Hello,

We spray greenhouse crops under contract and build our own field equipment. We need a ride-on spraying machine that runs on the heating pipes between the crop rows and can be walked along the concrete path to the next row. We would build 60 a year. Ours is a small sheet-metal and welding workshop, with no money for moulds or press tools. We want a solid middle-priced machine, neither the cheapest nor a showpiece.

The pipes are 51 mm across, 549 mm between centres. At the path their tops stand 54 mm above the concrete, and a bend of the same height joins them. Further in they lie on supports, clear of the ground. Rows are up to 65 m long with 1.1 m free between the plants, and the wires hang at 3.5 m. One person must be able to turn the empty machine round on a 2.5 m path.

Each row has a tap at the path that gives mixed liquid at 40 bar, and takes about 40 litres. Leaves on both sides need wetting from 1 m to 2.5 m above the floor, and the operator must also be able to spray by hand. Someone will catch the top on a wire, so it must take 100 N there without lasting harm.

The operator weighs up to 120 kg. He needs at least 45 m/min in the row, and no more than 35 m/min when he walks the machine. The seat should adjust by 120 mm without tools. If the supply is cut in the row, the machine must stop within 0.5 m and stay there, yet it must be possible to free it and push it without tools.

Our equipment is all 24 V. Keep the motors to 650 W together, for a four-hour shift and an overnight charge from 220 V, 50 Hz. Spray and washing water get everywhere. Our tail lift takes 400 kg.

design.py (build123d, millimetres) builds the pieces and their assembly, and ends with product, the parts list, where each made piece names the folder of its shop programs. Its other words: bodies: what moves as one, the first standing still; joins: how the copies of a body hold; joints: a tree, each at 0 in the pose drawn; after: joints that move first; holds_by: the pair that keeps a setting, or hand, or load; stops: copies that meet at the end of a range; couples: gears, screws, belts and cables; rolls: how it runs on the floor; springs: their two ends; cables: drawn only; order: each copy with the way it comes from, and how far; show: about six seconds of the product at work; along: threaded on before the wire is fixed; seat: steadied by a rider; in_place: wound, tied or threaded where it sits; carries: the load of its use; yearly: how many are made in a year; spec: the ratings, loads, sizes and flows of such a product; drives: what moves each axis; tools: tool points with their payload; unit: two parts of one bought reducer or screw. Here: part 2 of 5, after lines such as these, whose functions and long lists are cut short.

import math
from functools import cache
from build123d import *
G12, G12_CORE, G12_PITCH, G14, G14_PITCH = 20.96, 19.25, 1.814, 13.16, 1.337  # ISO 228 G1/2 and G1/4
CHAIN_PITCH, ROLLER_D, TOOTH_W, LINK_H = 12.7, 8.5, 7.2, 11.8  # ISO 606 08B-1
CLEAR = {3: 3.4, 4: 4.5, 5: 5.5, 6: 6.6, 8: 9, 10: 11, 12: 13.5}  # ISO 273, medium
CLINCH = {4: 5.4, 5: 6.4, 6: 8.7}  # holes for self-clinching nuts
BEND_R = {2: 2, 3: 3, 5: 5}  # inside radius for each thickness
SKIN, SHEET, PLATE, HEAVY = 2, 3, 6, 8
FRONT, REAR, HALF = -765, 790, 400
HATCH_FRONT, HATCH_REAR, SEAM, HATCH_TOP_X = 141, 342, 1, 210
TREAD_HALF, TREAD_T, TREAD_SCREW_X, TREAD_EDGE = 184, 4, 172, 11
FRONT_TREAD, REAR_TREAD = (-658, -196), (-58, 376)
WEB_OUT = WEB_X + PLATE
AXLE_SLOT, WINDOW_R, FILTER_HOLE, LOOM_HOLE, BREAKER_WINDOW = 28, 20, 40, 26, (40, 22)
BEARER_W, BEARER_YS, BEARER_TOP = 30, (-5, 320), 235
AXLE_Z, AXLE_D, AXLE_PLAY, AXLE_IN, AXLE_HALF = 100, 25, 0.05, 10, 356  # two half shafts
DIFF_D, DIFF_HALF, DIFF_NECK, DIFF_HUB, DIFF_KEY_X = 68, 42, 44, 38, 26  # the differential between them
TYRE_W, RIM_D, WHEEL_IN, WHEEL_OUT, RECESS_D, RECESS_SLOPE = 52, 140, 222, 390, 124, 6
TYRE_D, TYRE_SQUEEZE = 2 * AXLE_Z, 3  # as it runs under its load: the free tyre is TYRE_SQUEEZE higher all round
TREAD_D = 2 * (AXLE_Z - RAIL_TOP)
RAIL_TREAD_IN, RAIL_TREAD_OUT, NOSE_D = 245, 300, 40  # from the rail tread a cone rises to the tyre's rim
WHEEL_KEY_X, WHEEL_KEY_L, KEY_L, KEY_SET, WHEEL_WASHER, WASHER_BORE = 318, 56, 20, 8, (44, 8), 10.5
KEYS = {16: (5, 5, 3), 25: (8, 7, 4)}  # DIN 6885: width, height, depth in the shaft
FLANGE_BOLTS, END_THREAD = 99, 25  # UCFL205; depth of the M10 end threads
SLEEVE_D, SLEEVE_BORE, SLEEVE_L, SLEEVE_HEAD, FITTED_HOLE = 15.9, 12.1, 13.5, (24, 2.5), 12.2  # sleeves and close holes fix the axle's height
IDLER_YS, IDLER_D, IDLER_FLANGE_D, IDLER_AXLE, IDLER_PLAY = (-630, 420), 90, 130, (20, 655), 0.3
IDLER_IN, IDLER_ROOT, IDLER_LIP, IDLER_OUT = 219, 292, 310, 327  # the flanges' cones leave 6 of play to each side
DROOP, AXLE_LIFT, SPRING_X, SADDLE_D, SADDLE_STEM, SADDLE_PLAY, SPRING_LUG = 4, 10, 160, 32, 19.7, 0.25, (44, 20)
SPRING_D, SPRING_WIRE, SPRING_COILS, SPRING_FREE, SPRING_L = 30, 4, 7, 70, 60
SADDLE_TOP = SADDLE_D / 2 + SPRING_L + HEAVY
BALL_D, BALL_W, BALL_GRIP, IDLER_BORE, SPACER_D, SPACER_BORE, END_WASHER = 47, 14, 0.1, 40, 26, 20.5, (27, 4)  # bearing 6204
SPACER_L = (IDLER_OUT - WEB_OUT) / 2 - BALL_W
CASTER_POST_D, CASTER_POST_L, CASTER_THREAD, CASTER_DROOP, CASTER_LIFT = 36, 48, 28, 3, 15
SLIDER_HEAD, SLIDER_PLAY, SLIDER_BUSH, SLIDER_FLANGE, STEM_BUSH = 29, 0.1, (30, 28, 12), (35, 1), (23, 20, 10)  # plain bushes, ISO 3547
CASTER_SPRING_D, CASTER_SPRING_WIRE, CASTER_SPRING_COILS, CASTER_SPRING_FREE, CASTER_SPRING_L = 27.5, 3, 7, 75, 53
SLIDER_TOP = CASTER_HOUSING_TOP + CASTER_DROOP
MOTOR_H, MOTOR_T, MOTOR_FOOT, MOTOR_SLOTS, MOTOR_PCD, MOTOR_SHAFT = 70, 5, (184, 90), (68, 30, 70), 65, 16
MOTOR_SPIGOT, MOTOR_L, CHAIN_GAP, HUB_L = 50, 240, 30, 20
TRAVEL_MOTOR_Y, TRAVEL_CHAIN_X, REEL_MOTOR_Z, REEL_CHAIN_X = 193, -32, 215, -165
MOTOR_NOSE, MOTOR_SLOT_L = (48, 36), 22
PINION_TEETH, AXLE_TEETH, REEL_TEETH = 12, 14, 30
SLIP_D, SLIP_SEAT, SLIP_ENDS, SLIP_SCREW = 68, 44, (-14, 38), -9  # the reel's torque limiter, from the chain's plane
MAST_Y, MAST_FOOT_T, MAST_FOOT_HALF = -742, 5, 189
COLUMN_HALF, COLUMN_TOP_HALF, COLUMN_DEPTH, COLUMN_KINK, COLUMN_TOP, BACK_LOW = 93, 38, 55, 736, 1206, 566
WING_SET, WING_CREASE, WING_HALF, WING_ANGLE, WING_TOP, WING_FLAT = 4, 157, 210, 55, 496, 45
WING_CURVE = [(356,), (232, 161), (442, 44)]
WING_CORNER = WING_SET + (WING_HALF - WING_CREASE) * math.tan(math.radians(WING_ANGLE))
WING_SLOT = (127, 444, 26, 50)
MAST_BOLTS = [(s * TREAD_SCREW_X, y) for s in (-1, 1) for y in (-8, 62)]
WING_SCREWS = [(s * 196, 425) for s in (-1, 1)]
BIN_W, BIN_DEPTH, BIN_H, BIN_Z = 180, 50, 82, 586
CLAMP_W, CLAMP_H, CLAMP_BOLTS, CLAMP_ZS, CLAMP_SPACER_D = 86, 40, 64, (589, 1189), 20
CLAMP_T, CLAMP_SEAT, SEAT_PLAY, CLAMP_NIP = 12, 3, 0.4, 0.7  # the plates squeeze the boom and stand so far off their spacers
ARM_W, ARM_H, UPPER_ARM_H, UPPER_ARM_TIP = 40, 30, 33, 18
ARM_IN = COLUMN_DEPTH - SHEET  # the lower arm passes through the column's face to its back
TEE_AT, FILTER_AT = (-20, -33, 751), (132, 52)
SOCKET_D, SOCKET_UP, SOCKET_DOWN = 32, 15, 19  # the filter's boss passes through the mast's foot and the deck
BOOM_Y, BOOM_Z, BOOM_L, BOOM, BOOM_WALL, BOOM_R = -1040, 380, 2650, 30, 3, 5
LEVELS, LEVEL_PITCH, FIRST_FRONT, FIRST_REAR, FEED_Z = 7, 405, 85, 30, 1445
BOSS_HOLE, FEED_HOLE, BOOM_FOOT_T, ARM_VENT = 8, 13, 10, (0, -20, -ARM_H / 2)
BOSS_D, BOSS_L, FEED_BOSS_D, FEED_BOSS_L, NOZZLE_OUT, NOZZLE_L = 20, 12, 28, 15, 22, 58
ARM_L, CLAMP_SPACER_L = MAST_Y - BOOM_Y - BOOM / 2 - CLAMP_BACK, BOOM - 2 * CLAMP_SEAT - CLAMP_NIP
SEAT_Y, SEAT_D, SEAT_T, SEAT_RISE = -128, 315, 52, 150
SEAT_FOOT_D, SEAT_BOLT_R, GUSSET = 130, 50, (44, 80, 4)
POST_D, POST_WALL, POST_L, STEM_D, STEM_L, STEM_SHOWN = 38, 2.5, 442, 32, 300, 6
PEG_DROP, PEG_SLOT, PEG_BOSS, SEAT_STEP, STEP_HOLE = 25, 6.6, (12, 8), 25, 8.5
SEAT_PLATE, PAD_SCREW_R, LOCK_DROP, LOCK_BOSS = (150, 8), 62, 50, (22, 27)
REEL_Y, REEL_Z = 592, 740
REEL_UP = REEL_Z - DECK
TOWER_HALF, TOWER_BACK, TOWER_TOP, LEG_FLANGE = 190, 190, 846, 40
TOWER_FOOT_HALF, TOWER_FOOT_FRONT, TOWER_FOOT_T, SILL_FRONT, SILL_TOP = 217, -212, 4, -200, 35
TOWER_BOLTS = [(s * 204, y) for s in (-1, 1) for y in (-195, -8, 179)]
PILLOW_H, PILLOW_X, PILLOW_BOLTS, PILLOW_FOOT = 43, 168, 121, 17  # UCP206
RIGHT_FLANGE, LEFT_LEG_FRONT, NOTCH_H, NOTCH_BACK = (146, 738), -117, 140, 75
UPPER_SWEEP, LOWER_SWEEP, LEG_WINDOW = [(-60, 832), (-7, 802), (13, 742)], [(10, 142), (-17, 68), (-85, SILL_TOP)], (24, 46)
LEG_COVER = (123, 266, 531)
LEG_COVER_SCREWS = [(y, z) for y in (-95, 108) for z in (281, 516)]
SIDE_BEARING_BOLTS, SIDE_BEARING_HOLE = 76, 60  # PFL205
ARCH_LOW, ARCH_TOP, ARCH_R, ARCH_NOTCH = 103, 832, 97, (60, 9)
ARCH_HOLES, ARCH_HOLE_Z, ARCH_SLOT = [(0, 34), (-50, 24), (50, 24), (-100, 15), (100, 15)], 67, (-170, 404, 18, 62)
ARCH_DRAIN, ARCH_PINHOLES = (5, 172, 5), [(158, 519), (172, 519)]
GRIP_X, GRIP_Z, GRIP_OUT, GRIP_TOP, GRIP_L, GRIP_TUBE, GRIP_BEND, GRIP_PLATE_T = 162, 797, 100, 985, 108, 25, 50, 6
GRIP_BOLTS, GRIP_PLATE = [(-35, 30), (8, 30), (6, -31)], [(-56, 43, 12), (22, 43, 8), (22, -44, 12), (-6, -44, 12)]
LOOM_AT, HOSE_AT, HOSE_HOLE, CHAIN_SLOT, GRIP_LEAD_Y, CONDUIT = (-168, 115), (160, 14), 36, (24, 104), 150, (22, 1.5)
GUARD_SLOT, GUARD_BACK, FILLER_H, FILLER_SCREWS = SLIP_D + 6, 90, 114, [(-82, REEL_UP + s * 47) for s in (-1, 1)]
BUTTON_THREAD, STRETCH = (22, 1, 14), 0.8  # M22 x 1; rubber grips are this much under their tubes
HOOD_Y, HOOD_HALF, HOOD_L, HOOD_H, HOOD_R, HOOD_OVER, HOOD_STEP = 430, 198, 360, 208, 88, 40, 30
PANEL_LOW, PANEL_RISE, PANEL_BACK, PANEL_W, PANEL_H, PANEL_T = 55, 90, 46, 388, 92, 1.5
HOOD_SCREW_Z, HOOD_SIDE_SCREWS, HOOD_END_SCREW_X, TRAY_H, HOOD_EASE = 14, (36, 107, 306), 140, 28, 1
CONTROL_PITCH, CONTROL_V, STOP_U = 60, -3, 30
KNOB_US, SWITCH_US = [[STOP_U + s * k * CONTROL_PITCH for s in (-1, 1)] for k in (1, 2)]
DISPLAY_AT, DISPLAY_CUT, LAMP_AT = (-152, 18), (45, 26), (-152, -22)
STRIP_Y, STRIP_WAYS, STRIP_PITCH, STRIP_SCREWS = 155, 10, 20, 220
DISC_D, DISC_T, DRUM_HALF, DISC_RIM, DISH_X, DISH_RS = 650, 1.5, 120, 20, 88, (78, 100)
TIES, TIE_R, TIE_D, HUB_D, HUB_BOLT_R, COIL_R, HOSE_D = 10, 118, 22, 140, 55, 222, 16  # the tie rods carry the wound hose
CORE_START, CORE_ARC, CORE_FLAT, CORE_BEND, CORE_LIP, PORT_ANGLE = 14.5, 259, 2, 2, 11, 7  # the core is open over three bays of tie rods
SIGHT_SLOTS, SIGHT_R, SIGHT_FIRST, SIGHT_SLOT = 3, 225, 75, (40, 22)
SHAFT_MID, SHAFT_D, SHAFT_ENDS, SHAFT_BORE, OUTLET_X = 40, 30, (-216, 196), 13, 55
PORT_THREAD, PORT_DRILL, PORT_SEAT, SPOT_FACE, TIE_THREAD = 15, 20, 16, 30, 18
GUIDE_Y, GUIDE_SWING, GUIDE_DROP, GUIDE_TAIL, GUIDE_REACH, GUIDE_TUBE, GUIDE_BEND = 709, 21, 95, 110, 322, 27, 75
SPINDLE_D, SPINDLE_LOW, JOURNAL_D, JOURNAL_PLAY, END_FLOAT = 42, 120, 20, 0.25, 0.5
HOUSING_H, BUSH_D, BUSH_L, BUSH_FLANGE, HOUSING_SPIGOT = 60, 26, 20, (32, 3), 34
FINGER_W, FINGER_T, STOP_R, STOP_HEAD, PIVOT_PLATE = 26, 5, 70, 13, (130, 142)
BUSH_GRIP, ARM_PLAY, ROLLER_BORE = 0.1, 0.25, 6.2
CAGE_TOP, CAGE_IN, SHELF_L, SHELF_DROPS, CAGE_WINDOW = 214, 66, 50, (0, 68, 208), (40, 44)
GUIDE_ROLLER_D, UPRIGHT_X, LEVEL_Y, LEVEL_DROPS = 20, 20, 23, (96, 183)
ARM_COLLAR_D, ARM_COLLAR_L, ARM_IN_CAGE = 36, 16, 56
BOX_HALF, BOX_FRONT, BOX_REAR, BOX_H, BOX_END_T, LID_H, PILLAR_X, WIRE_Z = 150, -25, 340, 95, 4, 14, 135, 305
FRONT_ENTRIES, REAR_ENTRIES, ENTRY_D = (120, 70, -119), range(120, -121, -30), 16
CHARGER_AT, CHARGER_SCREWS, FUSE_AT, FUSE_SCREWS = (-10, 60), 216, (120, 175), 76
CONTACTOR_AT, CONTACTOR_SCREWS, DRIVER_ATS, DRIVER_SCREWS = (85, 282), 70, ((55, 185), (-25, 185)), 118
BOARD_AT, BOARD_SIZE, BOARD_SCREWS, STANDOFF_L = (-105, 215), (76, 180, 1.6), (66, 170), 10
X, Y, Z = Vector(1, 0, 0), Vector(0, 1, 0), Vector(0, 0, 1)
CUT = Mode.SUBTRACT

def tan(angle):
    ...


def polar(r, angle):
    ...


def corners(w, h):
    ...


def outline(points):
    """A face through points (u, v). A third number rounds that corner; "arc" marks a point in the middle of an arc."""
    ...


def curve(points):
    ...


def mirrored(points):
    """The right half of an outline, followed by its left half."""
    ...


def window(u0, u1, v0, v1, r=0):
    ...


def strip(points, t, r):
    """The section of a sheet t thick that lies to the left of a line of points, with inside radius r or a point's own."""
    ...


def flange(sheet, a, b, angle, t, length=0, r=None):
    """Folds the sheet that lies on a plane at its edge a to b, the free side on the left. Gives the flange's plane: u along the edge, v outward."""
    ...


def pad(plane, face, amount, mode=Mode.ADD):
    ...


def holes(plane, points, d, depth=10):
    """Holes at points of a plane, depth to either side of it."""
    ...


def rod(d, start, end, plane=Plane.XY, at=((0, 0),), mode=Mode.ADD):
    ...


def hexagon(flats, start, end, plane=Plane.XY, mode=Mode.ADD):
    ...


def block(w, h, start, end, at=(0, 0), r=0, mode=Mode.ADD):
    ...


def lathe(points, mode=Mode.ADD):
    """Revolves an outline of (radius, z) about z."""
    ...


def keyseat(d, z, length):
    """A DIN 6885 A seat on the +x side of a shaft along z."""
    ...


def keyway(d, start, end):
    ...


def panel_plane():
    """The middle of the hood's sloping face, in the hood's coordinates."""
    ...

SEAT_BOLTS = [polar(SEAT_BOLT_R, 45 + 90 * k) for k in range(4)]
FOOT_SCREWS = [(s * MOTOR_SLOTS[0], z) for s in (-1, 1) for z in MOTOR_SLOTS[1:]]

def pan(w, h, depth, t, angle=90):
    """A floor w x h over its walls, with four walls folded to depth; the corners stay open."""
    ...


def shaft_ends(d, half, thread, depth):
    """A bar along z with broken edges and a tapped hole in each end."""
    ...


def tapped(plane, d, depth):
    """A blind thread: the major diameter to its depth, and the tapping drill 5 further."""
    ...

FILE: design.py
def make_driven_wheel():
    """Rail tread, cone and rim in one."""
    r, rim, tread_r, tyre = AXLE_D / 2, RIM_D / 2, TREAD_D / 2, WHEEL_OUT - TYRE_W
    points = [(r + 1, WHEEL_IN), (NOSE_D / 2 - 1, WHEEL_IN), (NOSE_D / 2, WHEEL_IN + 1), (NOSE_D / 2, RAIL_TREAD_IN), (tread_r - 2, RAIL_TREAD_IN),
              (tread_r, RAIL_TREAD_IN + 2), (tread_r, RAIL_TREAD_OUT), (rim, tyre), (rim, WHEEL_OUT - 1), (rim - 1, WHEEL_OUT),
              (RECESS_D / 2, WHEEL_OUT), (RECESS_D / 2 - RECESS_SLOPE, AXLE_HALF), (r + 1, AXLE_HALF), (r, AXLE_HALF - 1), (r, WHEEL_IN + 1)]
    with BuildPart() as part:
        lathe([(radius, x - WHEEL_IN) for radius, x in points])
        keyway(AXLE_D, 0, WHEEL_OUT - WHEEL_IN)
    return part.part


def make_bearing_sleeve():
    """Fills the room between an M12 bolt and the 16 mm hole of a bearing's housing."""
    (d, t), r, bore = SLEEVE_HEAD, SLEEVE_D / 2, SLEEVE_BORE / 2
    with BuildPart() as part:
        lathe([(bore, -SLEEVE_L), (r - 0.5, -SLEEVE_L), (r, 0.5 - SLEEVE_L), (r, 0), (d / 2, 0), (d / 2, t - 0.5), (d / 2 - 0.5, t), (bore, t)])
    return part.part


def ring(outer, bore, length, edge=0.5):
    r = outer / 2
    lathe([(bore / 2, 0), (r - edge, 0), (r, edge), (r, length - edge), (r - edge, length), (bore / 2, length)])


def make_wheel_washer():
    with BuildPart() as part:
        ring(WHEEL_WASHER[0], WASHER_BORE, WHEEL_WASHER[1], 1)
    return part.part


def make_end_washer():
    with BuildPart() as part:
        ring(END_WASHER[0], WASHER_BORE, END_WASHER[1])
    return part.part


def make_roller_axle():
    with BuildPart() as part:
        shaft_ends(IDLER_AXLE[0], IDLER_AXLE[1] / 2, 10, END_THREAD)
    return part.part


def make_roller_spacer():
    with BuildPart() as part:
        ring(SPACER_D, SPACER_BORE, SPACER_L)
    return part.part


def make_spring_saddle():
    """Rides on the rear axle. Its end bolt draws the spring up to its fitted length, and ends the axle's drop."""
    r, stem = SADDLE_D / 2, SADDLE_STEM / 2
    with BuildPart() as part:
        lathe([(0, -r), (r - 1, -r), (r, 1 - r), (r, r), (stem, r), (stem, SADDLE_TOP - 1), (stem - 1, SADDLE_TOP), (0, SADDLE_TOP)])
        tapped(Plane.XY.offset(SADDLE_TOP), 10, END_THREAD)
        holes(Plane.YZ, [(0, 0)], IDLER_AXLE[0] + SADDLE_PLAY, SADDLE_D)
    return part.part


def make_axle_spring():
    with BuildPart() as part:
        rod(SPRING_D, 0, SPRING_L)
        rod(SPRING_D - 2 * SPRING_WIRE, 0, SPRING_L, mode=CUT)
    return part.part


def make_caster_slider():
    """Takes a rear caster's stem. Its end bolt draws the spring up, and ends the caster's drop."""
    r, stem = (SLIDER_BUSH[1] - SLIDER_PLAY) / 2, (STEM_BUSH[1] - SLIDER_PLAY) / 2
    with BuildPart() as part:
        lathe([(0, 0), (r - 0.5, 0), (r, 0.5), (r, SLIDER_HEAD - 0.5), (r - 0.5, SLIDER_HEAD), (stem, SLIDER_HEAD), (stem, SLIDER_TOP - 1),
               (stem - 1, SLIDER_TOP), (0, SLIDER_TOP)])
        tapped(Plane((0, 0, 0), z_dir=-Z), 12, CASTER_THREAD)
        tapped(Plane.XY.offset(SLIDER_TOP), 10, END_THREAD)
    return part.part


def make_caster_spring():
    with BuildPart() as part:
        rod(CASTER_SPRING_D, 0, CASTER_SPRING_L)
        rod(CASTER_SPRING_D - 2 * CASTER_SPRING_WIRE, 0, CASTER_SPRING_L, mode=CUT)
    return part.part


def make_rail_roller():
    seat, web, flange_r, tread_r = (BALL_D - BALL_GRIP) / 2, IDLER_BORE / 2, IDLER_FLANGE_D / 2, IDLER_D / 2
    inner, outer = WEB_OUT + SPACER_L + BALL_W, IDLER_OUT - BALL_W
    points = [(seat + 1, IDLER_IN), (tread_r - 2, IDLER_IN), (tread_r, IDLER_IN + 2), (tread_r, IDLER_ROOT), (flange_r, IDLER_LIP),
              (flange_r, IDLER_OUT - 1), (flange_r - 1, IDLER_OUT), (seat + 1, IDLER_OUT), (seat, IDLER_OUT - 1), (seat, outer), (web, outer), (web, inner),
              (seat, inner), (seat, IDLER_IN + 1)]
    with BuildPart() as part:
        lathe([(r, x - IDLER_IN) for r, x in points])
    return part.part


def make_motor_bracket():
    half, bend = MOTOR_FOOT[0] / 2, BEND_R[MOTOR_T] + MOTOR_T
    root = -MOTOR_H + bend
    with BuildPart() as part:
        with BuildSketch():
            add(outline([(root, -half), (root + 20, -half), (MOTOR_NOSE[0], -MOTOR_NOSE[1], 10), (*MOTOR_NOSE, 10), (root + 20, half), (root, half)]))
            Circle(MOTOR_SPIGOT / 2 + 0.2, mode=CUT)
            with PolarLocations(MOTOR_PCD / 2, 4, 45):
                Circle(CLEAR[6] / 2, mode=CUT)
        extrude(amount=MOTOR_T)
        flange(Plane.XY, (root, -half), (root, half), -90, MOTOR_T, MOTOR_FOOT[1] - BEND_R[MOTOR_T])
        with BuildSketch(Plane.YZ.offset(-MOTOR_H)):
            with Locations(*[(a, -b) for a, b in FOOT_SCREWS]):
                SlotOverall(MOTOR_SLOT_L, CLEAR[8])  # the slots tension the chain
        extrude(amount=MOTOR_T, mode=CUT)
    return part.part


# ================================================================ electrics box: TIG-welded tight, with a gland for each cable and a gasket in the lid
def pair(at, dx, dy):
    return [(at[0] + s * dx / 2, at[1] + s * dy / 2) for s in (-1, 1)]


BOX_Y, BOX_L = (BOX_FRONT + BOX_REAR) / 2, BOX_REAR - BOX_FRONT
PILLARS = [(s * PILLAR_X, y) for y in BEARER_YS for s in (-1, 1)]
UNIT_SCREWS = [*pair(CHARGER_AT, CHARGER_SCREWS, 0), *pair(FUSE_AT, 0, FUSE_SCREWS), *pair(CONTACTOR_AT, CONTACTOR_SCREWS, 0),
               *[p for at in DRIVER_ATS for p in pair(at, 0, DRIVER_SCREWS)]]
BOARD_HOLES = corners(*BOARD_SCREWS) + pair((0, 0), BOARD_SCREWS[0], 0)
STANDOFFS = [(BOARD_AT[0] + x, BOARD_AT[1] + y) for x, y in BOARD_HOLES]


def make_electrics_box():
    floor = Plane((0, -BOX_Y, 0))
    with BuildPart() as part:
        with BuildSketch(Plane.XZ):
            add(strip([(-BOX_HALF, BOX_H), (-BOX_HALF, 0), (BOX_HALF, 0), (BOX_HALF, BOX_H)], SKIN, BEND_R[SKIN]))
        extrude(amount=BOX_L / 2, both=True)
        holes(floor, PILLARS, CLEAR[5])
        holes(floor, UNIT_SCREWS, CLINCH[4])
        holes(floor, STANDOFFS, 4.2)
    return part.part


def box_end(entries):
    half, r = BOX_HALF - SKIN, BEND_R[SKIN]
    pad(Plane.XZ, outline([(-half, BOX_H), (-half, SKIN, r), (half, SKIN, r), (half, BOX_H)]), BOX_END_T)
    holes(Plane.XZ, [(x, WIRE_Z - BEARER_TOP) for x in entries], ENTRY_D)  # M16 x 1.5


def make_box_front():
    with BuildPart() as part:
        box_end(FRONT_ENTRIES)
    return part.part


def make_box_back():
    with BuildPart() as part:
        box_end(REAR_ENTRIES)
    return part.part


def make_box_lid():
    over = 4 * SKIN
    with BuildPart() as part:
        pan(2 * BOX_HALF + over, BOX_L + over, LID_H, SKIN, -90)
        holes(Plane((0, -BOX_Y, 0)), PILLARS, CLEAR[5])
    return part.part


def make_control_board():
    with BuildPart() as part:
        block(*BOARD_SIZE[:2], 0, BOARD_SIZE[2])
        holes(Plane.XY, BOARD_HOLES, 3.2)
    return part.part


# ================================================================ mast: one weldment
def make_mast_foot():
    tip, inside = WING_CURVE[2][0], TREAD_HALF + 2
    corner = WING_SET + (MAST_FOOT_HALF - WING_CREASE) * tan(WING_ANGLE)
    with BuildPart() as part:
        with BuildSketch():
            add(outline(mirrored([(MAST_FOOT_HALF, FRONT - MAST_Y, 3), (MAST_FOOT_HALF, corner), (WING_HALF, WING_CORNER), (WING_HALF, tip, 2),
                                  (inside, tip, 2), (inside, FRONT_TREAD[0] - MAST_Y - 2, 3)])))
        extrude(amount=MAST_FOOT_T)
        holes(Plane.XY, MAST_BOLTS, CLEAR[8])
        holes(Plane.XY, WING_SCREWS, CLEAR[6])
        holes(Plane.XY, [FILTER_AT], FEED_BOSS_D + 0.3)
    return part.part


def make_filter_boss():
    """A G1/2 socket: the filter stands on it, and the hose's end is screwed in from below the deck."""
    r, neck, bore = SOCKET_D / 2, FEED_BOSS_D / 2, G12 / 2
    with BuildPart() as part:
        lathe([(bore, -SOCKET_DOWN), (neck - 0.5, -SOCKET_DOWN), (neck, 0.5 - SOCKET_DOWN), (neck, 0), (r, 0), (r, SOCKET_UP - 0.5), (r - 0.5, SOCKET_UP),
               (bore, SOCKET_UP)])
    return part.part


def make_column():
    bend, sheet = 2 * SHEET, Plane.XZ.offset(-SHEET)
    foot, kink, top = Vector(COLUMN_HALF - bend, MAST_FOOT_T), Vector(COLUMN_HALF - bend, COLUMN_KINK), Vector(COLUMN_TOP_HALF - bend, COLUMN_TOP)
    up = (top - kink).normalized()
    with BuildPart() as part:
        with BuildSketch(sheet):
            add(outline(mirrored([(p.X, p.Y) for p in (foot, kink, top)])))
            with Locations((0, CLAMP_ZS[0])):
                RectangleRounded(ARM_W + 0.3, ARM_H + 0.3, 2 * SKIN, mode=CUT)
        extrude(amount=SHEET)
        for s in (1, -1):
            for high, low in ((kink - Y * 1.5, foot), (top - up, kink + up * 1.5)):
                flange(sheet, *[(s * high.X, high.Y), (s * low.X, low.Y)][::s], -90, SHEET, COLUMN_DEPTH - bend)
        holes(sheet, [TEE_AT[::2]], CLEAR[8])
    return part.part


def make_column_back():
    with BuildPart() as part:
        with BuildSketch(Plane.XZ):
            add(outline(mirrored([(COLUMN_HALF - SHEET, BACK_LOW), (COLUMN_HALF - SHEET, COLUMN_KINK), (COLUMN_TOP_HALF - SHEET, COLUMN_TOP)])))
        extrude(amount=SHEET)
        holes(Plane.XZ, [TEE_AT[::2]], 20)  # lets a straight driver reach the tee's screw
    return part.part


def wing():
    sheet, bend = Plane.XZ.offset(-WING_SET - SHEET), 2 * SHEET
    first, second = bend * tan(WING_ANGLE / 2), bend * tan((90 - WING_ANGLE) / 2)
    edge, facet = WING_CREASE - first, (WING_HALF - WING_CREASE) / polar(1, WING_ANGLE)[0] - first - second
    (high,), middle, tip = WING_CURVE
    start, low = WING_CORNER + second, MAST_FOOT_T
    with BuildSketch(sheet) as face:
        add(window(COLUMN_HALF, edge, low, WING_TOP))
        with Locations(WING_SLOT[:2]):
            SlotOverall(WING_SLOT[3], WING_SLOT[2], rotation=90, mode=CUT)
    extrude(face.sketch, SHEET)
    corner = flange(sheet, (edge, WING_TOP), (edge, low), -WING_ANGLE, SHEET)
    pad(corner, outline([(-WING_TOP, 0), (-low, 0), (-low, facet), (-high, facet), (-WING_TOP, WING_FLAT, 4)]), SHEET)
    side = flange(corner, (-high, facet), (-low, facet), WING_ANGLE - 90, SHEET)
    pad(side, outline([(-high, 0), (-low, 0), (-low, tip[0] - start), (-tip[1], tip[0] - start), (-middle[1], middle[0] - start, "arc")]), SHEET)


def make_wing_right():
    with BuildPart() as part:
        wing()
    return part.part


def make_wing_left():
    with BuildPart() as part:
        wing()
        mirror(about=Plane.YZ, mode=Mode.REPLACE)
    return part.part


def make_storage_bin():
    bend = 2 * SKIN
    half = BIN_W / 2 - bend
    with BuildPart() as part:
        with BuildSketch(Plane.XZ):
            add(window(-half, half, bend, BIN_H))
        extrude(amount=SKIN)
        for a, b in (((half, BIN_H), (half, bend + 1)), ((-half, bend + 1), (-half, BIN_H)), ((half - 1, bend), (1 - half, bend))):
            flange(Plane.XZ, a, b, 90, SKIN, BIN_DEPTH - bend)
    return part.part


def make_lower_arm():
    with BuildPart() as part:
        with BuildSketch(Plane.XZ.offset(-ARM_IN)):
            RectangleRounded(ARM_W, ARM_H, 2 * SKIN)
            RectangleRounded(ARM_W - 2 * SKIN, ARM_H - 2 * SKIN, SKIN, mode=CUT)
        extrude(amount=ARM_IN + ARM_L)
        holes(Plane.XY, [ARM_VENT], 4, 4)
    return part.part


def make_upper_arm():
    bend = 2 * SKIN
    root, tip = Vector(COLUMN_TOP_HALF - 1 - bend, 0), Vector(UPPER_ARM_TIP - bend, -ARM_L)
    step = (tip - root).normalized() * 0.5
    with BuildPart() as part:
        with BuildSketch():
            add(outline(mirrored([(tip.X, tip.Y), (root.X, root.Y)])))
        extrude(amount=SKIN)
        for s in (1, -1):
            flange(Plane.XY, *[(s * p.X, p.Y) for p in (root + step, tip - step)][::s], 90, SKIN, UPPER_ARM_H - bend)
    return part.part


def make_mast_cap():
    with BuildPart() as part:
        with BuildSketch():
            add(outline(mirrored([(UPPER_ARM_TIP, -ARM_L), (COLUMN_TOP_HALF, 0), (COLUMN_TOP_HALF, COLUMN_DEPTH, 2)])))
        extrude(amount=SHEET)
    return part.part


def make_clamp_plate(seat=True):
    with BuildPart() as part:
        with BuildSketch(Plane.XZ):
            RectangleRounded(CLAMP_W, CLAMP_H, 8)
        extrude(amount=CLAMP_T)
        if seat:
            block(BOOM + SEAT_PLAY, CLAMP_SEAT, -CLAMP_H / 2, CLAMP_H / 2, at=(0, CLAMP_SEAT / 2 - CLAMP_T), mode=CUT)
        holes(Plane.XZ, pair((0, 0), CLAMP_BOLTS, 0), CLEAR[8], CLAMP_T)
    return part.part


def make_clamp_spacer():
    """Welded to the fixed plate. The loose plate stands clear of it on any tube, and meets it only when overtightened, before it folds."""
    with BuildPart() as part:
        ring(CLAMP_SPACER_D, CLEAR[8], CLAMP_SPACER_L)
    return part.part


# ================================================================ boom: TIG-welded, the tube is the liquid's way
FRONT_LEVELS, REAR_LEVELS = [[first + k * LEVEL_PITCH for k in range(LEVELS)] for first in (FIRST_FRONT, FIRST_REAR)]


def make_boom_tube():
    with BuildPart() as part:
        with BuildSketch():
            RectangleRounded(BOOM, BOOM, BOOM_R)
            RectangleRounded(BOOM - 2 * BOOM_WALL, BOOM - 2 * BOOM_WALL, BOOM_R - BOOM_WALL, mode=CUT)
        extrude(amount=BOOM_L)
        holes(Plane.XZ.offset(BOOM / 2), [(0, z) for z in FRONT_LEVELS], BOSS_HOLE, 5)
        holes(Plane.XZ.offset(-BOOM / 2), [(0, z) for z in REAR_LEVELS], BOSS_HOLE, 5)
        holes(Plane.XZ.offset(-BOOM / 2), [(0, FEED_Z)], FEED_HOLE, 5)
    return part.part


def make_nozzle_boss():
    with BuildPart() as part:
        ring(BOSS_D, G14, BOSS_L)
    return part.part


def make_pipe_boss():
    with BuildPart() as part:
        ring(FEED_BOSS_D, G12, FEED_BOSS_L)
    return part.part


def make_boom_foot():
    with BuildPart() as part:
        block(BOOM, BOOM, 0, BOOM_FOOT_T, r=BOOM_R)
        holes(Plane.XY, [(0, 0)], G12)
    return part.part


def make_boom_cap():
    with BuildPart() as part:
        block(BOOM, BOOM, 0, SHEET, r=BOOM_R)
    return part.part


# ================================================================ seat
PAD_SCREWS = [polar(PAD_SCREW_R, 45 + 90 * k) for k in range(4)]
SLOT_Z, SLOT_L = -STEM_SHOWN - PEG_DROP - SEAT_RISE / 2, SEAT_RISE + 6
SEAT_STEPS = [-STEM_SHOWN - LOCK_DROP - rise for rise in range(0, SEAT_RISE + 1, SEAT_STEP)]


def make_seat_foot():
    with BuildPart() as part:
        rod(SEAT_FOOT_D, 0, PLATE)
        holes(Plane.XY, SEAT_BOLTS, CLEAR[8])
        holes(Plane.XY, [(0, 0)], 12)  # drain
    return part.part


def make_seat_gusset():
    w, h, t = GUSSET
    with BuildPart() as part:
        with BuildSketch(Plane.XZ):
            add(outline([(0, 0), (w, 0), (w, 6), (18, 32, "arc"), (4, h), (0, h)]))
        extrude(amount=t / 2, both=True)
    return part.part


def make_seat_post():
    with BuildPart() as part:
        rod(POST_D, 0, POST_L)
        rod(POST_D - 2 * POST_WALL, 0, POST_L, mode=CUT)
        holes(Plane.YZ.offset(-POST_D / 2), [(0, POST_L - LOCK_DROP)], LOCK_BOSS[0])
        holes(Plane.YZ.offset(POST_D / 2), [(0, POST_L - PEG_DROP)], PEG_BOSS[0])
    return part.part


def make_lock_boss():
    with BuildPart() as part:
        ring(LOCK_BOSS[0], 16, LOCK_BOSS[1])  # M16 x 1.5
    return part.part


def make_peg_boss():
    with BuildPart() as part:
        ring(PEG_BOSS[0], 6, PEG_BOSS[1])
    return part.part


def make_seat_stem():
    with BuildPart() as part:
        rod(STEM_D, -STEM_L, 0)
        rod(STEM_D - 2 * SHEET, -STEM_L, 0, mode=CUT)
        with BuildSketch(Plane.YZ):
            with Locations((0, SLOT_Z)):
                SlotOverall(SLOT_L, PEG_SLOT, rotation=90)  # the post's screw ends the stroke and keeps the seat from turning
        extrude(amount=STEM_D, mode=CUT)
        holes(Plane.YZ.offset(-STEM_D / 2), [(0, z) for z in SEAT_STEPS], STEP_HOLE)  # the plunger carries the sitter in one of these
    return part.part


def make_seat_plate():
    with BuildPart() as part:
        rod(SEAT_PLATE[0], 0, SEAT_PLATE[1])
        holes(Plane.XY, PAD_SCREWS, CLEAR[6])
        holes(Plane.XY, [(0, 0)], 12)  # lets the plating bath drain
    return part.part


# ================================================================ tower: one weldment
LEG_BACK, GUARD_X = TOWER_BACK - SHEET, LEG_FLANGE - TOWER_HALF - SKIN
GRIP_HOLES = [(s * (GRIP_X + u), GRIP_Z + v) for s in (1, -1) for u, v in GRIP_BOLTS]


def make_tower_foot():
    with BuildPart() as part:
        with BuildSketch():
            add(window(-TOWER_FOOT_HALF, TOWER_FOOT_HALF, TOWER_FOOT_FRONT, REAR - REEL_Y, 4))
            with Locations((REEL_CHAIN_X, 0)):
                RectangleRounded(*CHAIN_SLOT, 5, mode=CUT)
        extrude(amount=TOWER_FOOT_T)
        holes(Plane.XY, TOWER_BOLTS, CLEAR[8])
        holes(Plane.XY, [LOOM_AT], ENTRY_D)
        holes(Plane.XY, [HOSE_AT], HOSE_HOLE)
    return part.part


def make_leg_right():
    sheet, edge, (low, high) = Plane.YZ.offset(TOWER_HALF - SHEET), PILLOW_H + 2 * SHEET, RIGHT_FLANGE
    with BuildPart() as part:
        with BuildSketch(sheet):
            add(outline([(LEG_BACK, TOWER_FOOT_T), (LEG_BACK, TOWER_TOP), (UPPER_SWEEP[0][0], TOWER_TOP), *curve(UPPER_SWEEP),
                         (edge + 3, high + 4), (edge + 3, high), (edge, high), (edge, low), (edge + 3, low), (edge + 3, low - 4),
                         *curve(LOWER_SWEEP), (SILL_FRONT, SILL_TOP), (SILL_FRONT, TOWER_FOOT_T)]))
            with Locations(*[(edge + 22, REEL_UP + s * PILLOW_BOLTS / 2) for s in (-1, 1)]):
                RectangleRounded(*LEG_WINDOW, 3, mode=CUT)  # spanner windows at the bearing's nuts
        extrude(amount=SHEET)
        flange(sheet, (edge, low), (edge, high), -90, SHEET, LEG_FLANGE - 2 * SHEET)
        holes(Plane.XZ.offset(-PILLOW_H), pair((PILLOW_X, REEL_UP), 0, PILLOW_BOLTS), CLEAR[12], 5)
    return part.part


def make_leg_left():
    sheet, edge = Plane.YZ.offset(-TOWER_HALF), LEFT_LEG_FRONT + 2 * SHEET
    low, below, above = SILL_TOP + 4, REEL_UP - NOTCH_H / 2, REEL_UP + NOTCH_H / 2
    with BuildPart() as part:
        with BuildSketch(sheet):
            add(outline([(LEG_BACK, TOWER_FOOT_T), (LEG_BACK, TOWER_TOP), (edge, TOWER_TOP), (edge, above), (NOTCH_BACK, above, 20), (NOTCH_BACK, below, 20),
                         (edge, below), (edge, low), (edge + 3, low), (edge + 3, SILL_TOP), (SILL_FRONT, SILL_TOP), (SILL_FRONT, TOWER_FOOT_T)]))
        extrude(amount=SHEET)
        for start, end in ((low, below), (above, TOWER_TOP)):
            flange(sheet, (edge, start), (edge, end), 90, SHEET, LEG_FLANGE - 2 * SHEET)
        holes(sheet, LEG_COVER_SCREWS, CLINCH[6], 5)
    return part.part

def make_chain_guard():
    """Shuts the left leg round the reel's chain; the shaft comes in along the slot."""
    sheet, front, back, depth = Plane.YZ.offset(GUARD_X), LEFT_LEG_FRONT + SHEET, GUARD_BACK - 2 * SKIN, LEG_FLANGE - SHEET - 2 * SKIN
    with BuildPart() as part:
        with BuildSketch(sheet):
            add(window(front, back, TOWER_FOOT_T, TOWER_TOP))
            with Locations((front / 2, REEL_UP)):
                SlotCenterToCenter(-front, GUARD_SLOT, mode=CUT)
        extrude(amount=SKIN)
        flange(sheet, (back, TOWER_TOP), (back, TOWER_FOOT_T), -90, SKIN, depth)
        flange(sheet, (front, TOWER_FOOT_T), (front, SILL_TOP + 3), -90, SKIN, depth)
        holes(sheet, FILLER_SCREWS, CLINCH[5], 5)
    return part.part


def make_loom_conduit():
    """Takes the console's loom up the left leg, outside the chain's case."""
    with BuildPart() as part:
        rod(CONDUIT[0], TOWER_FOOT_T, TOWER_TOP)
        rod(CONDUIT[0] - 2 * CONDUIT[1], TOWER_FOOT_T, TOWER_TOP, mode=CUT)
    return part.part


def make_guard_filler():
    """Shuts the guard's slot in front of the shaft."""
    with BuildPart() as part:
        with BuildSketch(Plane.YZ):
            add(window(LEFT_LEG_FRONT + 5, 0, REEL_UP - FILLER_H / 2, REEL_UP + FILLER_H / 2, 3))
            with Locations((0, REEL_UP)):
                Circle(GUARD_SLOT / 2, mode=CUT)
        extrude(amount=SKIN)
        holes(Plane.YZ, FILLER_SCREWS, CLEAR[5])
    return part.part


def make_leg_cover():
    sheet, edge, (back, low, high) = Plane.YZ.offset(-TOWER_HALF - SHEET), LEFT_LEG_FRONT + SHEET, LEG_COVER
    with BuildPart() as part:
        with BuildSketch(sheet):
            add(outline([(edge, low), (back, low, 8), (back, high, 8), (edge, high)]))
        extrude(amount=SHEET)
        flange(sheet, (edge, low), (edge, high), 90, SHEET, LEG_FLANGE - SHEET)
        holes(sheet, LEG_COVER_SCREWS, CLEAR[6], 5)
        holes(sheet, pair((0, REEL_UP), 0, SIDE_BEARING_BOLTS), CLEAR[8])
        holes(sheet, [(0, REEL_UP)], SIDE_BEARING_HOLE)
    return part.part


def make_arch():
    half, (notch, deep) = TOWER_HALF - LEG_FLANGE, ARCH_NOTCH
    with BuildPart() as part:
        with BuildSketch(Plane.XZ):
            add(window(-TOWER_HALF, TOWER_HALF, TOWER_FOOT_T, TOWER_TOP))
            add(outline(mirrored([(notch - 5, ARCH_LOW - deep), (notch + 8, ARCH_LOW), (half, ARCH_LOW, 3), (half, ARCH_TOP, ARCH_R)])), mode=CUT)
            with Locations(ARCH_SLOT[:2]):
                SlotOverall(ARCH_SLOT[3], ARCH_SLOT[2], rotation=90, mode=CUT)
            for x, d in ARCH_HOLES:
                with Locations((x, ARCH_HOLE_Z)):
                    Circle(d / 2, mode=CUT)
            for s in (-1, 1):
                add(window(*sorted(s * x for x in ARCH_DRAIN[:2]), 0, TOWER_FOOT_T + ARCH_DRAIN[2], 2), mode=CUT)
        extrude(amount=SHEET)
        holes(Plane.XZ, ARCH_PINHOLES, 4)
        holes(Plane.XZ, GRIP_HOLES, CLEAR[8])
        holes(Plane.XZ, pair((0, GRIP_Z), 2 * GRIP_X, 0), ENTRY_D)
    return part.part


def make_sill():
    with BuildPart() as part:
        with BuildSketch(Plane.XZ):
            add(window(SHEET - TOWER_HALF, TOWER_HALF - SHEET, TOWER_FOOT_T, SILL_TOP))
        extrude(amount=SHEET)
    return part.part


# Hood pieces lie about the hood's lower front edge.
STOP_ANGLE = GUIDE_SWING + math.degrees(math.asin((FINGER_W + STOP_HEAD) / 2 / STOP_R))
GUIDE_STOPS = [polar(STOP_R, s * STOP_ANGLE - 90) for s in (1, -1)]
TRAY_ENTRIES = [(LOOM_AT[0], REEL_Y + LOOM_AT[1] - HOOD_Y), *pair((0, REEL_Y + GRIP_LEAD_Y - HOOD_Y), 2 * GRIP_X, 0)]
HOOD_LINE = [(HOOD_L, 0), (HOOD_L, HOOD_STEP), (HOOD_L + HOOD_OVER, HOOD_STEP), (HOOD_L + HOOD_OVER, HOOD_H, HOOD_R), (PANEL_BACK, HOOD_H),
             (PANEL_BACK, PANEL_LOW + PANEL_RISE), (0, PANEL_LOW), (0, 0)]
HOOD_END_SCREWS = pair((0, HOOD_SCREW_Z), 2 * HOOD_END_SCREW_X, 0)


def make_hood_floor():
    inset, floor = SKIN + HOOD_EASE, Plane((0, -HOOD_L / 2, 0))
    with BuildPart() as part:
        pan(2 * (HOOD_HALF - inset), HOOD_L - 2 * inset, TRAY_H, SHEET)
        holes(floor, [(0, GUIDE_Y - HOOD_Y)], HOUSING_SPIGOT + 0.3)
        holes(floor, [(x, GUIDE_Y - HOOD_Y + y) for x, y in GUIDE_STOPS], CLEAR[8])
        holes(floor, TRAY_ENTRIES, ENTRY_D)
        holes(floor, pair((0, STRIP_Y), STRIP_SCREWS, 0), CLINCH[4])
        for s in (-1, 1):
            holes(Plane.YZ.offset(s * HOOD_HALF), [(y - HOOD_L / 2, HOOD_SCREW_Z) for y in HOOD_SIDE_SCREWS], CLINCH[5])
            holes(Plane.XZ.offset(s * HOOD_L / 2), HOOD_END_SCREWS, CLINCH[5])
    return part.part


def make_pivot_plate():
    """Spreads the hose guide's moment over the hood's floor, and takes its two stops."""
    with BuildPart() as part:
        block(*PIVOT_PLATE, 0, HEAVY, r=WINDOW_R)
        holes(Plane.XY, [(0, 0)], HOUSING_SPIGOT + 0.3)
        holes(Plane.XY, GUIDE_STOPS, 8)
    return part.part


def control_holes(plane, ease=0):
    for points, d in (([(u, CONTROL_V) for u in SWITCH_US], 12.5), ([(u, CONTROL_V) for u in KNOB_US], 10.5), ([(STOP_U, CONTROL_V)], 22.5), ([LAMP_AT], 8.5)):
        holes(plane, points, d, 5)  # IEC 60947 22.5 for the stop button
    u, v = DISPLAY_AT
    pad(plane.offset(-5), window(u - DISPLAY_CUT[0] / 2 - ease, u + DISPLAY_CUT[0] / 2 + ease, v - DISPLAY_CUT[1] / 2, v + DISPLAY_CUT[1] / 2), 10, CUT)


def make_hood():
    with BuildPart() as part:
        with BuildSketch(Plane.YZ):
            add(strip(HOOD_LINE, SKIN, BEND_R[SKIN]))
        extrude(amount=HOOD_HALF - SKIN, both=True)
        control_holes(panel_plane())
        for y in (0, HOOD_L):
            holes(Plane.XZ.offset(-y), HOOD_END_SCREWS, CLEAR[5])
    return part.part


def make_hood_cheek():
    radii = (0, SKIN, 2 * SKIN, HOOD_R + SKIN, 2 * SKIN)
    with BuildPart() as part:
        with BuildSketch(Plane.YZ):
            add(outline([*[(*p[:2], r) for p, r in zip(HOOD_LINE, radii)], (PANEL_BACK, 0)]))
        extrude(amount=SKIN)
        holes(Plane.YZ, [(y, HOOD_SCREW_Z) for y in HOOD_SIDE_SCREWS[1:]], CLEAR[5])
    return part.part


def make_console_cheek():
    back = PANEL_BACK - SEAM
    with BuildPart() as part:
        with BuildSketch(Plane.YZ):
            add(outline([(back, 0), (back, PANEL_LOW + PANEL_RISE * back / PANEL_BACK, 1), (0, PANEL_LOW, 2 * SKIN), (0, 0)]))
        extrude(amount=SKIN)
        holes(Plane.YZ, [(HOOD_SIDE_SCREWS[0], HOOD_SCREW_Z)], CLEAR[5])
    return part.part


def make_panel():
    with BuildPart() as part:
        block(PANEL_W, PANEL_H, 0, PANEL_T, r=2)
        control_holes(Plane.XY, 0.7)  # the display's barbs pass here and catch behind the hood
    return part.part


def make_grip_plate():
    with BuildPart() as part:
        with BuildSketch(Plane.XZ):
            add(outline(GRIP_PLATE))
        extrude(amount=GRIP_PLATE_T / 2, both=True)
        holes(Plane.XZ, GRIP_BOLTS, CLEAR[8])
        holes(Plane.XZ, [(0, 0)], GRIP_TUBE - 2 * SKIN + 0.5)
    return part.part


def bent_tube(d, points, r):
    """A tube with a 2 mm wall that starts along y and turns once."""
    with BuildLine() as path:
        FilletPolyline(*points, radius=r)
    with BuildSketch(Plane.XZ.offset(-points[0][1])) as section:
        Circle(d / 2)
        Circle(d / 2 - SKIN, mode=CUT)
    sweep(section.sketch, path.line)


def make_grip_tube():
    with BuildPart() as part:
        bent_tube(GRIP_TUBE, [(0, 0, 0), (0, GRIP_OUT, 0), (0, GRIP_OUT, GRIP_TOP - GRIP_Z)], GRIP_BEND)
        rod(BUTTON_THREAD[0], -BUTTON_THREAD[2], 0, Plane.XY.offset(GRIP_TOP - GRIP_Z), [(0, GRIP_OUT)], CUT)
    return part.part


# ================================================================ reel: along z, the swivel at +z
TIE_POINTS = [polar(TIE_R, (k + 0.5) * 360 / TIES) for k in range(TIES)]
HUB_BOLTS = [polar(HUB_BOLT_R, 45 + 90 * k) for k in range(4)]
CORE_R = TIE_R + TIE_D / 2
DISC_LINE = [(SHAFT_D / 2 + 0.5, 0), (DISH_RS[0], 0), (DISH_RS[1], DRUM_HALF - DISH_X), (DISC_D / 2, DRUM_HALF - DISH_X),
             (DISC_D / 2, DRUM_HALF - DISH_X + DISC_RIM)]
DISC_BEND = 6


def make_reel_shaft():
    (left, right), mid, step = SHAFT_ENDS, DISH_X - HEAVY, REEL_CHAIN_X + SLIP_ENDS[1]
    small, main, big = (AXLE_D - AXLE_PLAY) / 2, (SHAFT_D - AXLE_PLAY) / 2, SHAFT_MID / 2
    with BuildPart() as part:
        lathe([(0, left), (small - 1, left), (small, left + 1), (small, step), (main - 0.5, step), (main, step + 0.5), (main, -mid), (big, -mid),
               (big, mid), (main, mid), (main, right - 1), (main - 1, right), (0, right)])
        rod(SHAFT_BORE, OUTLET_X - 5, right, mode=CUT)
        rod(G12_CORE, right - PORT_DRILL, right, mode=CUT)
        rod(G12, right - PORT_THREAD, right, mode=CUT)  # G1/2 for the swivel
        for d, floor in ((SPOT_FACE, PORT_SEAT), (G12_CORE, PORT_SEAT - PORT_DRILL), (G12, PORT_SEAT - PORT_THREAD)):  # G1/2 for the hose's elbow
            rod(d, floor, big, Plane.YZ, [(0, OUTLET_X)], CUT)
        keyseat(AXLE_D, REEL_CHAIN_X + KEY_SET, KEY_L)
    return part.part


def make_reel_hub():
    with BuildPart() as part:
        rod(HUB_D, 0, HEAVY)
        holes(Plane.XY, [(0, 0)], SHAFT_D + 0.3)
        holes(Plane.XY, HUB_BOLTS, 8)
    return part.part


def make_reel_disc():
    with BuildPart() as part:
        with BuildSketch(Plane.XZ):
            add(strip(DISC_LINE, DISC_T, DISC_BEND))
        revolve(axis=Axis.Z)
        holes(Plane.XY, HUB_BOLTS, CLEAR[8], 5)
        holes(Plane.XY.offset(DRUM_HALF - DISH_X), TIE_POINTS, CLEAR[8], 5)
        with BuildSketch():
            with PolarLocations(SIGHT_R, SIGHT_SLOTS, SIGHT_FIRST):
                SlotOverall(*SIGHT_SLOT, rotation=90)
        extrude(amount=DRUM_HALF, mode=CUT)
    return part.part


def make_tie_rod():
    with BuildPart() as part:
        shaft_ends(TIE_D, DRUM_HALF, 8, TIE_THREAD)
    return part.part


def make_reel_core():
    """A lip at each end hooks round a tie rod. The hose comes out through the opening, and a spanner reaches its end there."""
    with BuildPart() as part:
        with BuildSketch(Plane.XZ.rotated((0, 0, CORE_START))):
            add(window(CORE_R, CORE_R + DISC_T, -DRUM_HALF, DRUM_HALF))
        revolve(axis=Axis.Z, revolution_arc=CORE_ARC)
        for angle, s in ((CORE_START, -1), (CORE_START + CORE_ARC, 1)):
            out = Vector(*polar(1, angle))
            sheet = Plane(out * (CORE_R + DISC_T), x_dir=Z * s, z_dir=-out)
            pad(sheet, window(-DRUM_HALF, DRUM_HALF, 0, CORE_FLAT), DISC_T)
            flange(sheet, (-DRUM_HALF, CORE_FLAT), (DRUM_HALF, CORE_FLAT), 90, DISC_T, CORE_LIP, CORE_BEND)
    return part.part


# ================================================================ hose guide
JOURNAL_TOP = HOUSING_H + BUSH_FLANGE[1]
SHOULDER_Z = -BUSH_FLANGE[1] - END_FLOAT
CAGE_H = SHELF_DROPS[2] + SHEET
UPRIGHT_L, LEVEL_L = SHELF_DROPS[2] - SHELF_DROPS[1] - SHEET - 1, CAGE_IN - 1


def make_guide_housing():
    bore, r = BUSH_D / 2, SPINDLE_D / 2
    with BuildPart() as part:
        lathe([(bore + 0.5, 0), (HOUSING_SPIGOT / 2 - 0.5, 0), (HOUSING_SPIGOT / 2, 0.5), (HOUSING_SPIGOT / 2, SHEET + HEAVY), (r, SHEET + HEAVY),
               (r, HOUSING_H), (bore + 0.5, HOUSING_H), (bore, HOUSING_H - 0.5), (bore, 0.5)])
    return part.part


def make_guide_bush():
    bore, r, (d, t) = JOURNAL_D / 2, (BUSH_D + BUSH_GRIP) / 2, BUSH_FLANGE
    with BuildPart() as part:
        lathe([(bore, 0.5 - t), (bore + 0.5, -t), (d / 2, -t), (d / 2, 0), (r, 0), (r, BUSH_L - 1), (r - 0.5, BUSH_L), (bore + 0.5, BUSH_L),
               (bore, BUSH_L - 0.5)])
    return part.part


def make_guide_spindle():
    r, journal = SPINDLE_D / 2, (JOURNAL_D - JOURNAL_PLAY) / 2
    with BuildPart() as part:
        lathe([(0, -SPINDLE_LOW), (r - 1, -SPINDLE_LOW), (r, 1 - SPINDLE_LOW), (r, SHOULDER_Z), (journal, SHOULDER_Z), (journal, JOURNAL_TOP - 1),
               (journal - 1, JOURNAL_TOP), (0, JOURNAL_TOP)])
        tapped(Plane.XY.offset(JOURNAL_TOP), 10, END_THREAD)
        holes(Plane.XZ, [(0, -GUIDE_DROP)], GUIDE_TUBE + ARM_PLAY, SPINDLE_D)
    return part.part


def make_guide_finger():
    with BuildPart() as part:
        with BuildSketch():
            Circle(SPINDLE_D / 2 + 8)
            add(window(-FINGER_W / 2, FINGER_W / 2, -STOP_R - 10, 0, 3))
            Circle(SPINDLE_D / 2 + 0.15, mode=CUT)
        extrude(amount=FINGER_T)
    return part.part


def make_guide_arm():
    with BuildPart() as part:
        bent_tube(GUIDE_TUBE, [(0, -GUIDE_TAIL, 0), (0, GUIDE_REACH, 0), (0, GUIDE_REACH, GUIDE_DROP - CAGE_TOP - ARM_IN_CAGE)], GUIDE_BEND)
    return part.part


def make_guide_collar():
    with BuildPart() as part:
        ring(ARM_COLLAR_D, GUIDE_TUBE + ARM_PLAY, ARM_COLLAR_L, 1)
    return part.part


def make_cage_cheek():
    half, ear = SHELF_L / 2, LEVEL_Y + 12
    with BuildPart() as part:
        with BuildSketch(Plane.YZ):
            add(outline([(-half, 0), (-half, -CAGE_H), (half, -CAGE_H), (ear, 14 - CAGE_H, 8), (ear, -SHELF_DROPS[1] - 14, 8), (half, -SHELF_DROPS[1]),
                         (half, 0)]))
        extrude(amount=SHEET)
        holes(Plane.YZ, [(LEVEL_Y, -drop) for drop in LEVEL_DROPS], CLEAR[6])
    return part.part


def make_cage_top():
    with BuildPart() as part:
        block(CAGE_IN, SHELF_L, -SHEET, 0)
        holes(Plane.XY, [(0, 0)], GUIDE_TUBE + ARM_PLAY)
    return part.part


def make_cage_shelf():
    with BuildPart() as part:
        block(CAGE_IN, SHELF_L, -SHEET, 0)
        holes(Plane.XY, pair((0, 0), 2 * UPRIGHT_X, 0), CLEAR[6])
    return part.part


def make_cage_face():
    height = SHELF_DROPS[1] - SHEET
    with BuildPart() as part:
        with BuildSketch(Plane.XZ):
            Rectangle(CAGE_IN, height)
            RectangleRounded(*CAGE_WINDOW, 4, mode=CUT)
        extrude(amount=SHEET)
    return part.part


def make_upright_roller():
    with BuildPart() as part:
        ring(GUIDE_ROLLER_D, ROLLER_BORE, UPRIGHT_L, 1)
    return part.part


def make_level_roller():
    with BuildPart() as part:
        ring(GUIDE_ROLLER_D, ROLLER_BORE, LEVEL_L, 1)
    return part.part


# ================================================================ bought parts
HEX = {5: (8, 3.5, 4), 6: (10, 4, 5.2), 8: (13, 5.3, 6.8), 10: (16, 6.4, 8.4), 12: (18, 7.5, 10.8)}  # across flats, head, nut


def shank(d, length):
    lathe([(0, -length), (d / 2 - 0.5, -length), (d / 2, 0.5 - length), (d / 2, 0), (0, 0)])


@cache
def make_hex_bolt(d, length):
    with BuildPart() as part:
        shank(d, length)
        hexagon(HEX[d][0], 0, HEX[d][1])
    return part.part


@cache
def make_cap_screw(d, length):
    head, key = {4: (7, 3), 5: (8.5, 4), 6: (10, 5), 8: (13, 6)}[d]
    with BuildPart() as part:
        shank(d, length)
        rod(head, 0, d)
        hexagon(key, 0.45 * d, d, mode=CUT)
    return part.part


@cache
def make_button_screw(d, length):
    head, high, key = {3: (5.7, 1.65, 2), 4: (7.6, 2.2, 2.5), 5: (9.5, 2.75, 3), 6: (10.5, 3.3, 4), 8: (14, 4.4, 5)}[d]
    with BuildPart() as part:
        shank(d, length)
        lathe([(0, 0), (head / 2, 0), (head / 2, 0.15 * high), (0.39 * head, 0.66 * high, "arc"), (0.62 * key, high), (0, high)])
        hexagon(key, 0.35 * high, high, mode=CUT)
    return part.part


def make_sunk_screw(d, length):
    head, high = 1.12 * d, 0.62 * d
    with BuildPart() as part:
        shank(d, length)
        lathe([(0, 0), (0, -high), (d / 2, -high), (head, 0)])
        hexagon(2.5, -1.8, 0, mode=CUT)
    return part.part


@cache
def make_set_screw():
    with BuildPart() as part:
        shank(6, 8)
        hexagon(3, -2.5, 0, mode=CUT)
    return part.part


@cache
def make_nut(d, flats=None, high=None, collar=0):
    flats, high = flats or HEX[d][0], high or HEX[d][2]
    with BuildPart() as part:
        hexagon(flats, 0, high)
        if collar:
            rod(0.94 * flats, high, high + collar)
        rod(d, 0, high + collar, mode=CUT)
    return part.part


@cache
def make_plain_ring(outer, bore, length):
    with BuildPart() as part:
        rod(outer, 0, length)
        rod(bore, 0, length, mode=CUT)
    return part.part


@cache
def make_key(d, length):
    """Lies in the seat of a shaft along z."""
    w, h, depth = KEYS[d]
    with BuildPart() as part:
        with BuildSketch(Plane.YZ.offset(d / 2 - depth)):
            SlotOverall(length, w, rotation=90)
        extrude(amount=h)
    return part.part


def make_tyre():
    bore = RIM_D / 2 + 0.05  # the bond line
    with BuildPart() as part:
        lathe([(bore, 0), (TYRE_D / 2, 0, 10), (TYRE_D / 2, TYRE_W, 10), (bore, TYRE_W)])
    return part.part


@cache
def make_clinch_nut(d):
    outer, high = {4: (7.9, 2), 5: (8.7, 2), 6: (11, 4)}[d]
    with BuildPart() as part:
        lathe([(d / 2, -0.9), (CLINCH[d] / 2, -0.9), (CLINCH[d] / 2, 0), (outer / 2, 0), (outer / 2, high), (d / 2, high)])
    return part.part


def oval(pitch, width, ear, t):
    """The two-bolt flange of a bearing unit."""
    lean = math.degrees(math.acos((width / 2 - ear) / (pitch / 2)))
    (a, b), (c, e) = polar(width / 2, lean), polar(ear, lean)
    half = [(a, b), (pitch / 2 + c, e), (pitch / 2 + ear, 0, "arc"), (pitch / 2 + c, -e), (a, -b), (0, -width / 2, "arc")]
    pad(Plane.XY, outline(half + [(-p[0], -p[1], *p[2:]) for p in half]), t)


def make_flange_bearing():
    with BuildPart() as part:
        oval(FLANGE_BOLTS, 68, 15.5, 14)
        lathe([(0, 14), (33, 14), (31, 26, 2), (0, 26)])
        rod(34.4, 0, 26, mode=CUT)
        holes(Plane.XY, pair((0, 0), FLANGE_BOLTS, 0), 16, 14)
    return part.part


def make_pressed_bearing():
    """Two pressed halves round the outer ring, which is centred on the flange."""
    with BuildPart() as part:
        oval(SIDE_BEARING_BOLTS, 71, 9.5, 4)
        lathe([(0, -7), (26, -7, 3), (29, 0), (29, 4), (26, 11, 3), (0, 11)])
        rod(34.4, -7, 11, mode=CUT)
        holes(Plane.XY, pair((0, 0), SIDE_BEARING_BOLTS, 0), CLEAR[8], 4)
    return part.part


def make_pillow_block():
    foot = -PILLOW_H + PILLOW_FOOT
    with BuildPart() as part:
        block(PILLOW_FOOT, 165, -24, 24, at=(PILLOW_FOOT / 2 - PILLOW_H, 0), r=2)
        pad(Plane.XY.offset(-14), outline([(foot, -46), (0, -40), (40, 0, "arc"), (0, 40), (foot, 46)]), 28)
        rod(40.4, -22, 22, mode=CUT)
        holes(Plane.YZ.offset(foot), pair((0, 0), PILLOW_BOLTS, 0), 17, PILLOW_FOOT)
    return part.part


@cache
def make_insert(outer, bore, length):
    """The inner ring of a bearing unit, with a set screw 5 from its end."""
    with BuildPart() as part:
        rod(outer, 0, length)
        rod(bore, 0, length, mode=CUT)
        rod(6, -outer, 0, Plane.YZ, [(0, length - 5)], CUT)
    return part.part


def pitch_r(teeth):
    return CHAIN_PITCH / 2 / math.sin(math.pi / teeth)


def toothed_plate(teeth):
    r, seat = pitch_r(teeth), ROLLER_D / 2 + 0.05
    with BuildSketch(Plane.XY.offset(-TOOTH_W / 2)) as sketch:
        Circle(r + 2.6)
        with PolarLocations(r, teeth):
            add(outline([(-0.5 * seat, 0.87 * seat), (-seat, 0, "arc"), (-0.5 * seat, -0.87 * seat), (3, -1.5 * seat), (3, 1.5 * seat)]), mode=CUT)
    extrude(sketch.sketch, TOOTH_W)


def make_pinion():
    with BuildPart() as part:
        toothed_plate(PINION_TEETH)
        rod(2 * MOTOR_SHAFT, TOOTH_W / 2, HUB_L)
        rod(MOTOR_SHAFT, -TOOTH_W, HUB_L, mode=CUT)
        keyway(MOTOR_SHAFT, -TOOTH_W, HUB_L)
        rod(6, -2 * MOTOR_SHAFT, 0, Plane.YZ, [(0, HUB_L - 7)], CUT)
    return part.part


def make_plate_sprocket(teeth, bore):
    with BuildPart() as part:
        toothed_plate(teeth)
        rod(bore, -TOOTH_W, TOOTH_W, mode=CUT)
    return part.part


def make_differential():
    """The case; its bevel pinions aren't drawn."""
    r, neck, bore = DIFF_D / 2, DIFF_NECK / 2, DIFF_HUB / 2 + 0.03
    half = [(r, 22, 4), (neck, 22), (neck, DIFF_HALF), (bore, DIFF_HALF), (bore, 14.1), (28, 14.1)]
    with BuildPart() as part:
        lathe([*half, *[(p[0], -p[1], *p[2:]) for p in reversed(half)]])
    return part.part


def make_side_gear():
    bore, hub = AXLE_D / 2, DIFF_HUB / 2
    with BuildPart() as part:
        lathe([(0, 0.1), (20, 0.1), (26, 9), (26, 14), (hub, 14), (hub, DIFF_HALF), (bore + 0.5, DIFF_HALF), (bore, DIFF_HALF - 0.5), (bore, AXLE_IN), (0, AXLE_IN)])
        keyway(AXLE_D, AXLE_IN, DIFF_HALF)
    return part.part


def make_slip_hub():
    """Grips the reel's sprocket between two linings, with disc springs and a setting nut."""
    (start, end), r, seat, face, bore = SLIP_ENDS, SLIP_D / 2, SLIP_SEAT / 2, TOOTH_W / 2, AXLE_D / 2
    with BuildPart() as part:
        lathe([(bore, start), (r, start, 1), (r, -face), (seat, -face), (seat, face), (r, face), (r, 16), (r - 8, 16), (r - 2, 22), (r - 2, end - 4, 2),
               (seat, end - 4), (seat, end), (bore, end)])
        keyway(AXLE_D, start, end)
        rod(6, -r, 0, Plane.YZ, [(0, SLIP_SCREW)], CUT)
    return part.part


def make_chain(teeth, distance):
    """Round a wheel of so many teeth at the origin and the pinion at x = distance."""
    big, small = pitch_r(teeth), pitch_r(PINION_TEETH)
    leave = math.degrees(math.acos((big - small) / distance))
    on_big = [Vector(*polar(big, 180 - k * 360 / teeth)) for k in range(teeth) if 180 - k * 360 / teeth >= leave - 13]
    on_small = [Vector(distance, 0) + Vector(*polar(small, k * 360 / PINION_TEETH)) for k in range(PINION_TEETH) if k * 360 / PINION_TEETH <= leave + 10][::-1]
    links = round((on_small[0] - on_big[-1]).length / CHAIN_PITCH)
    half = on_big + [on_big[-1] + (on_small[0] - on_big[-1]) * (k / links) for k in range(1, links)] + on_small
    pins = half + [Vector(p.X, -p.Y) for p in half[-2:0:-1]]
    sides = []
    for s in (1, -1):
        side = []
        for before, here, after in zip(pins[-1:] + pins, pins, pins[1:] + pins[:1]):
            top = here + Z.cross(after - before).normalized() * s * LINK_H / 2
            waist = (here + after) / 2 + Z.cross(after - here).normalized() * s * 0.33 * LINK_H
            side += [(top.X, top.Y, "arc"), (waist.X, waist.Y)]
        sides.append(outline(side))
    with BuildPart() as part:
        for z in (-7, 4):
            with BuildSketch(Plane.XY.offset(z)):
                add(sides[0])
                add(sides[1], mode=CUT)
            extrude(amount=3)
        rod(ROLLER_D, -4, 4, at=[(p.X, p.Y) for p in pins])
    return part.part
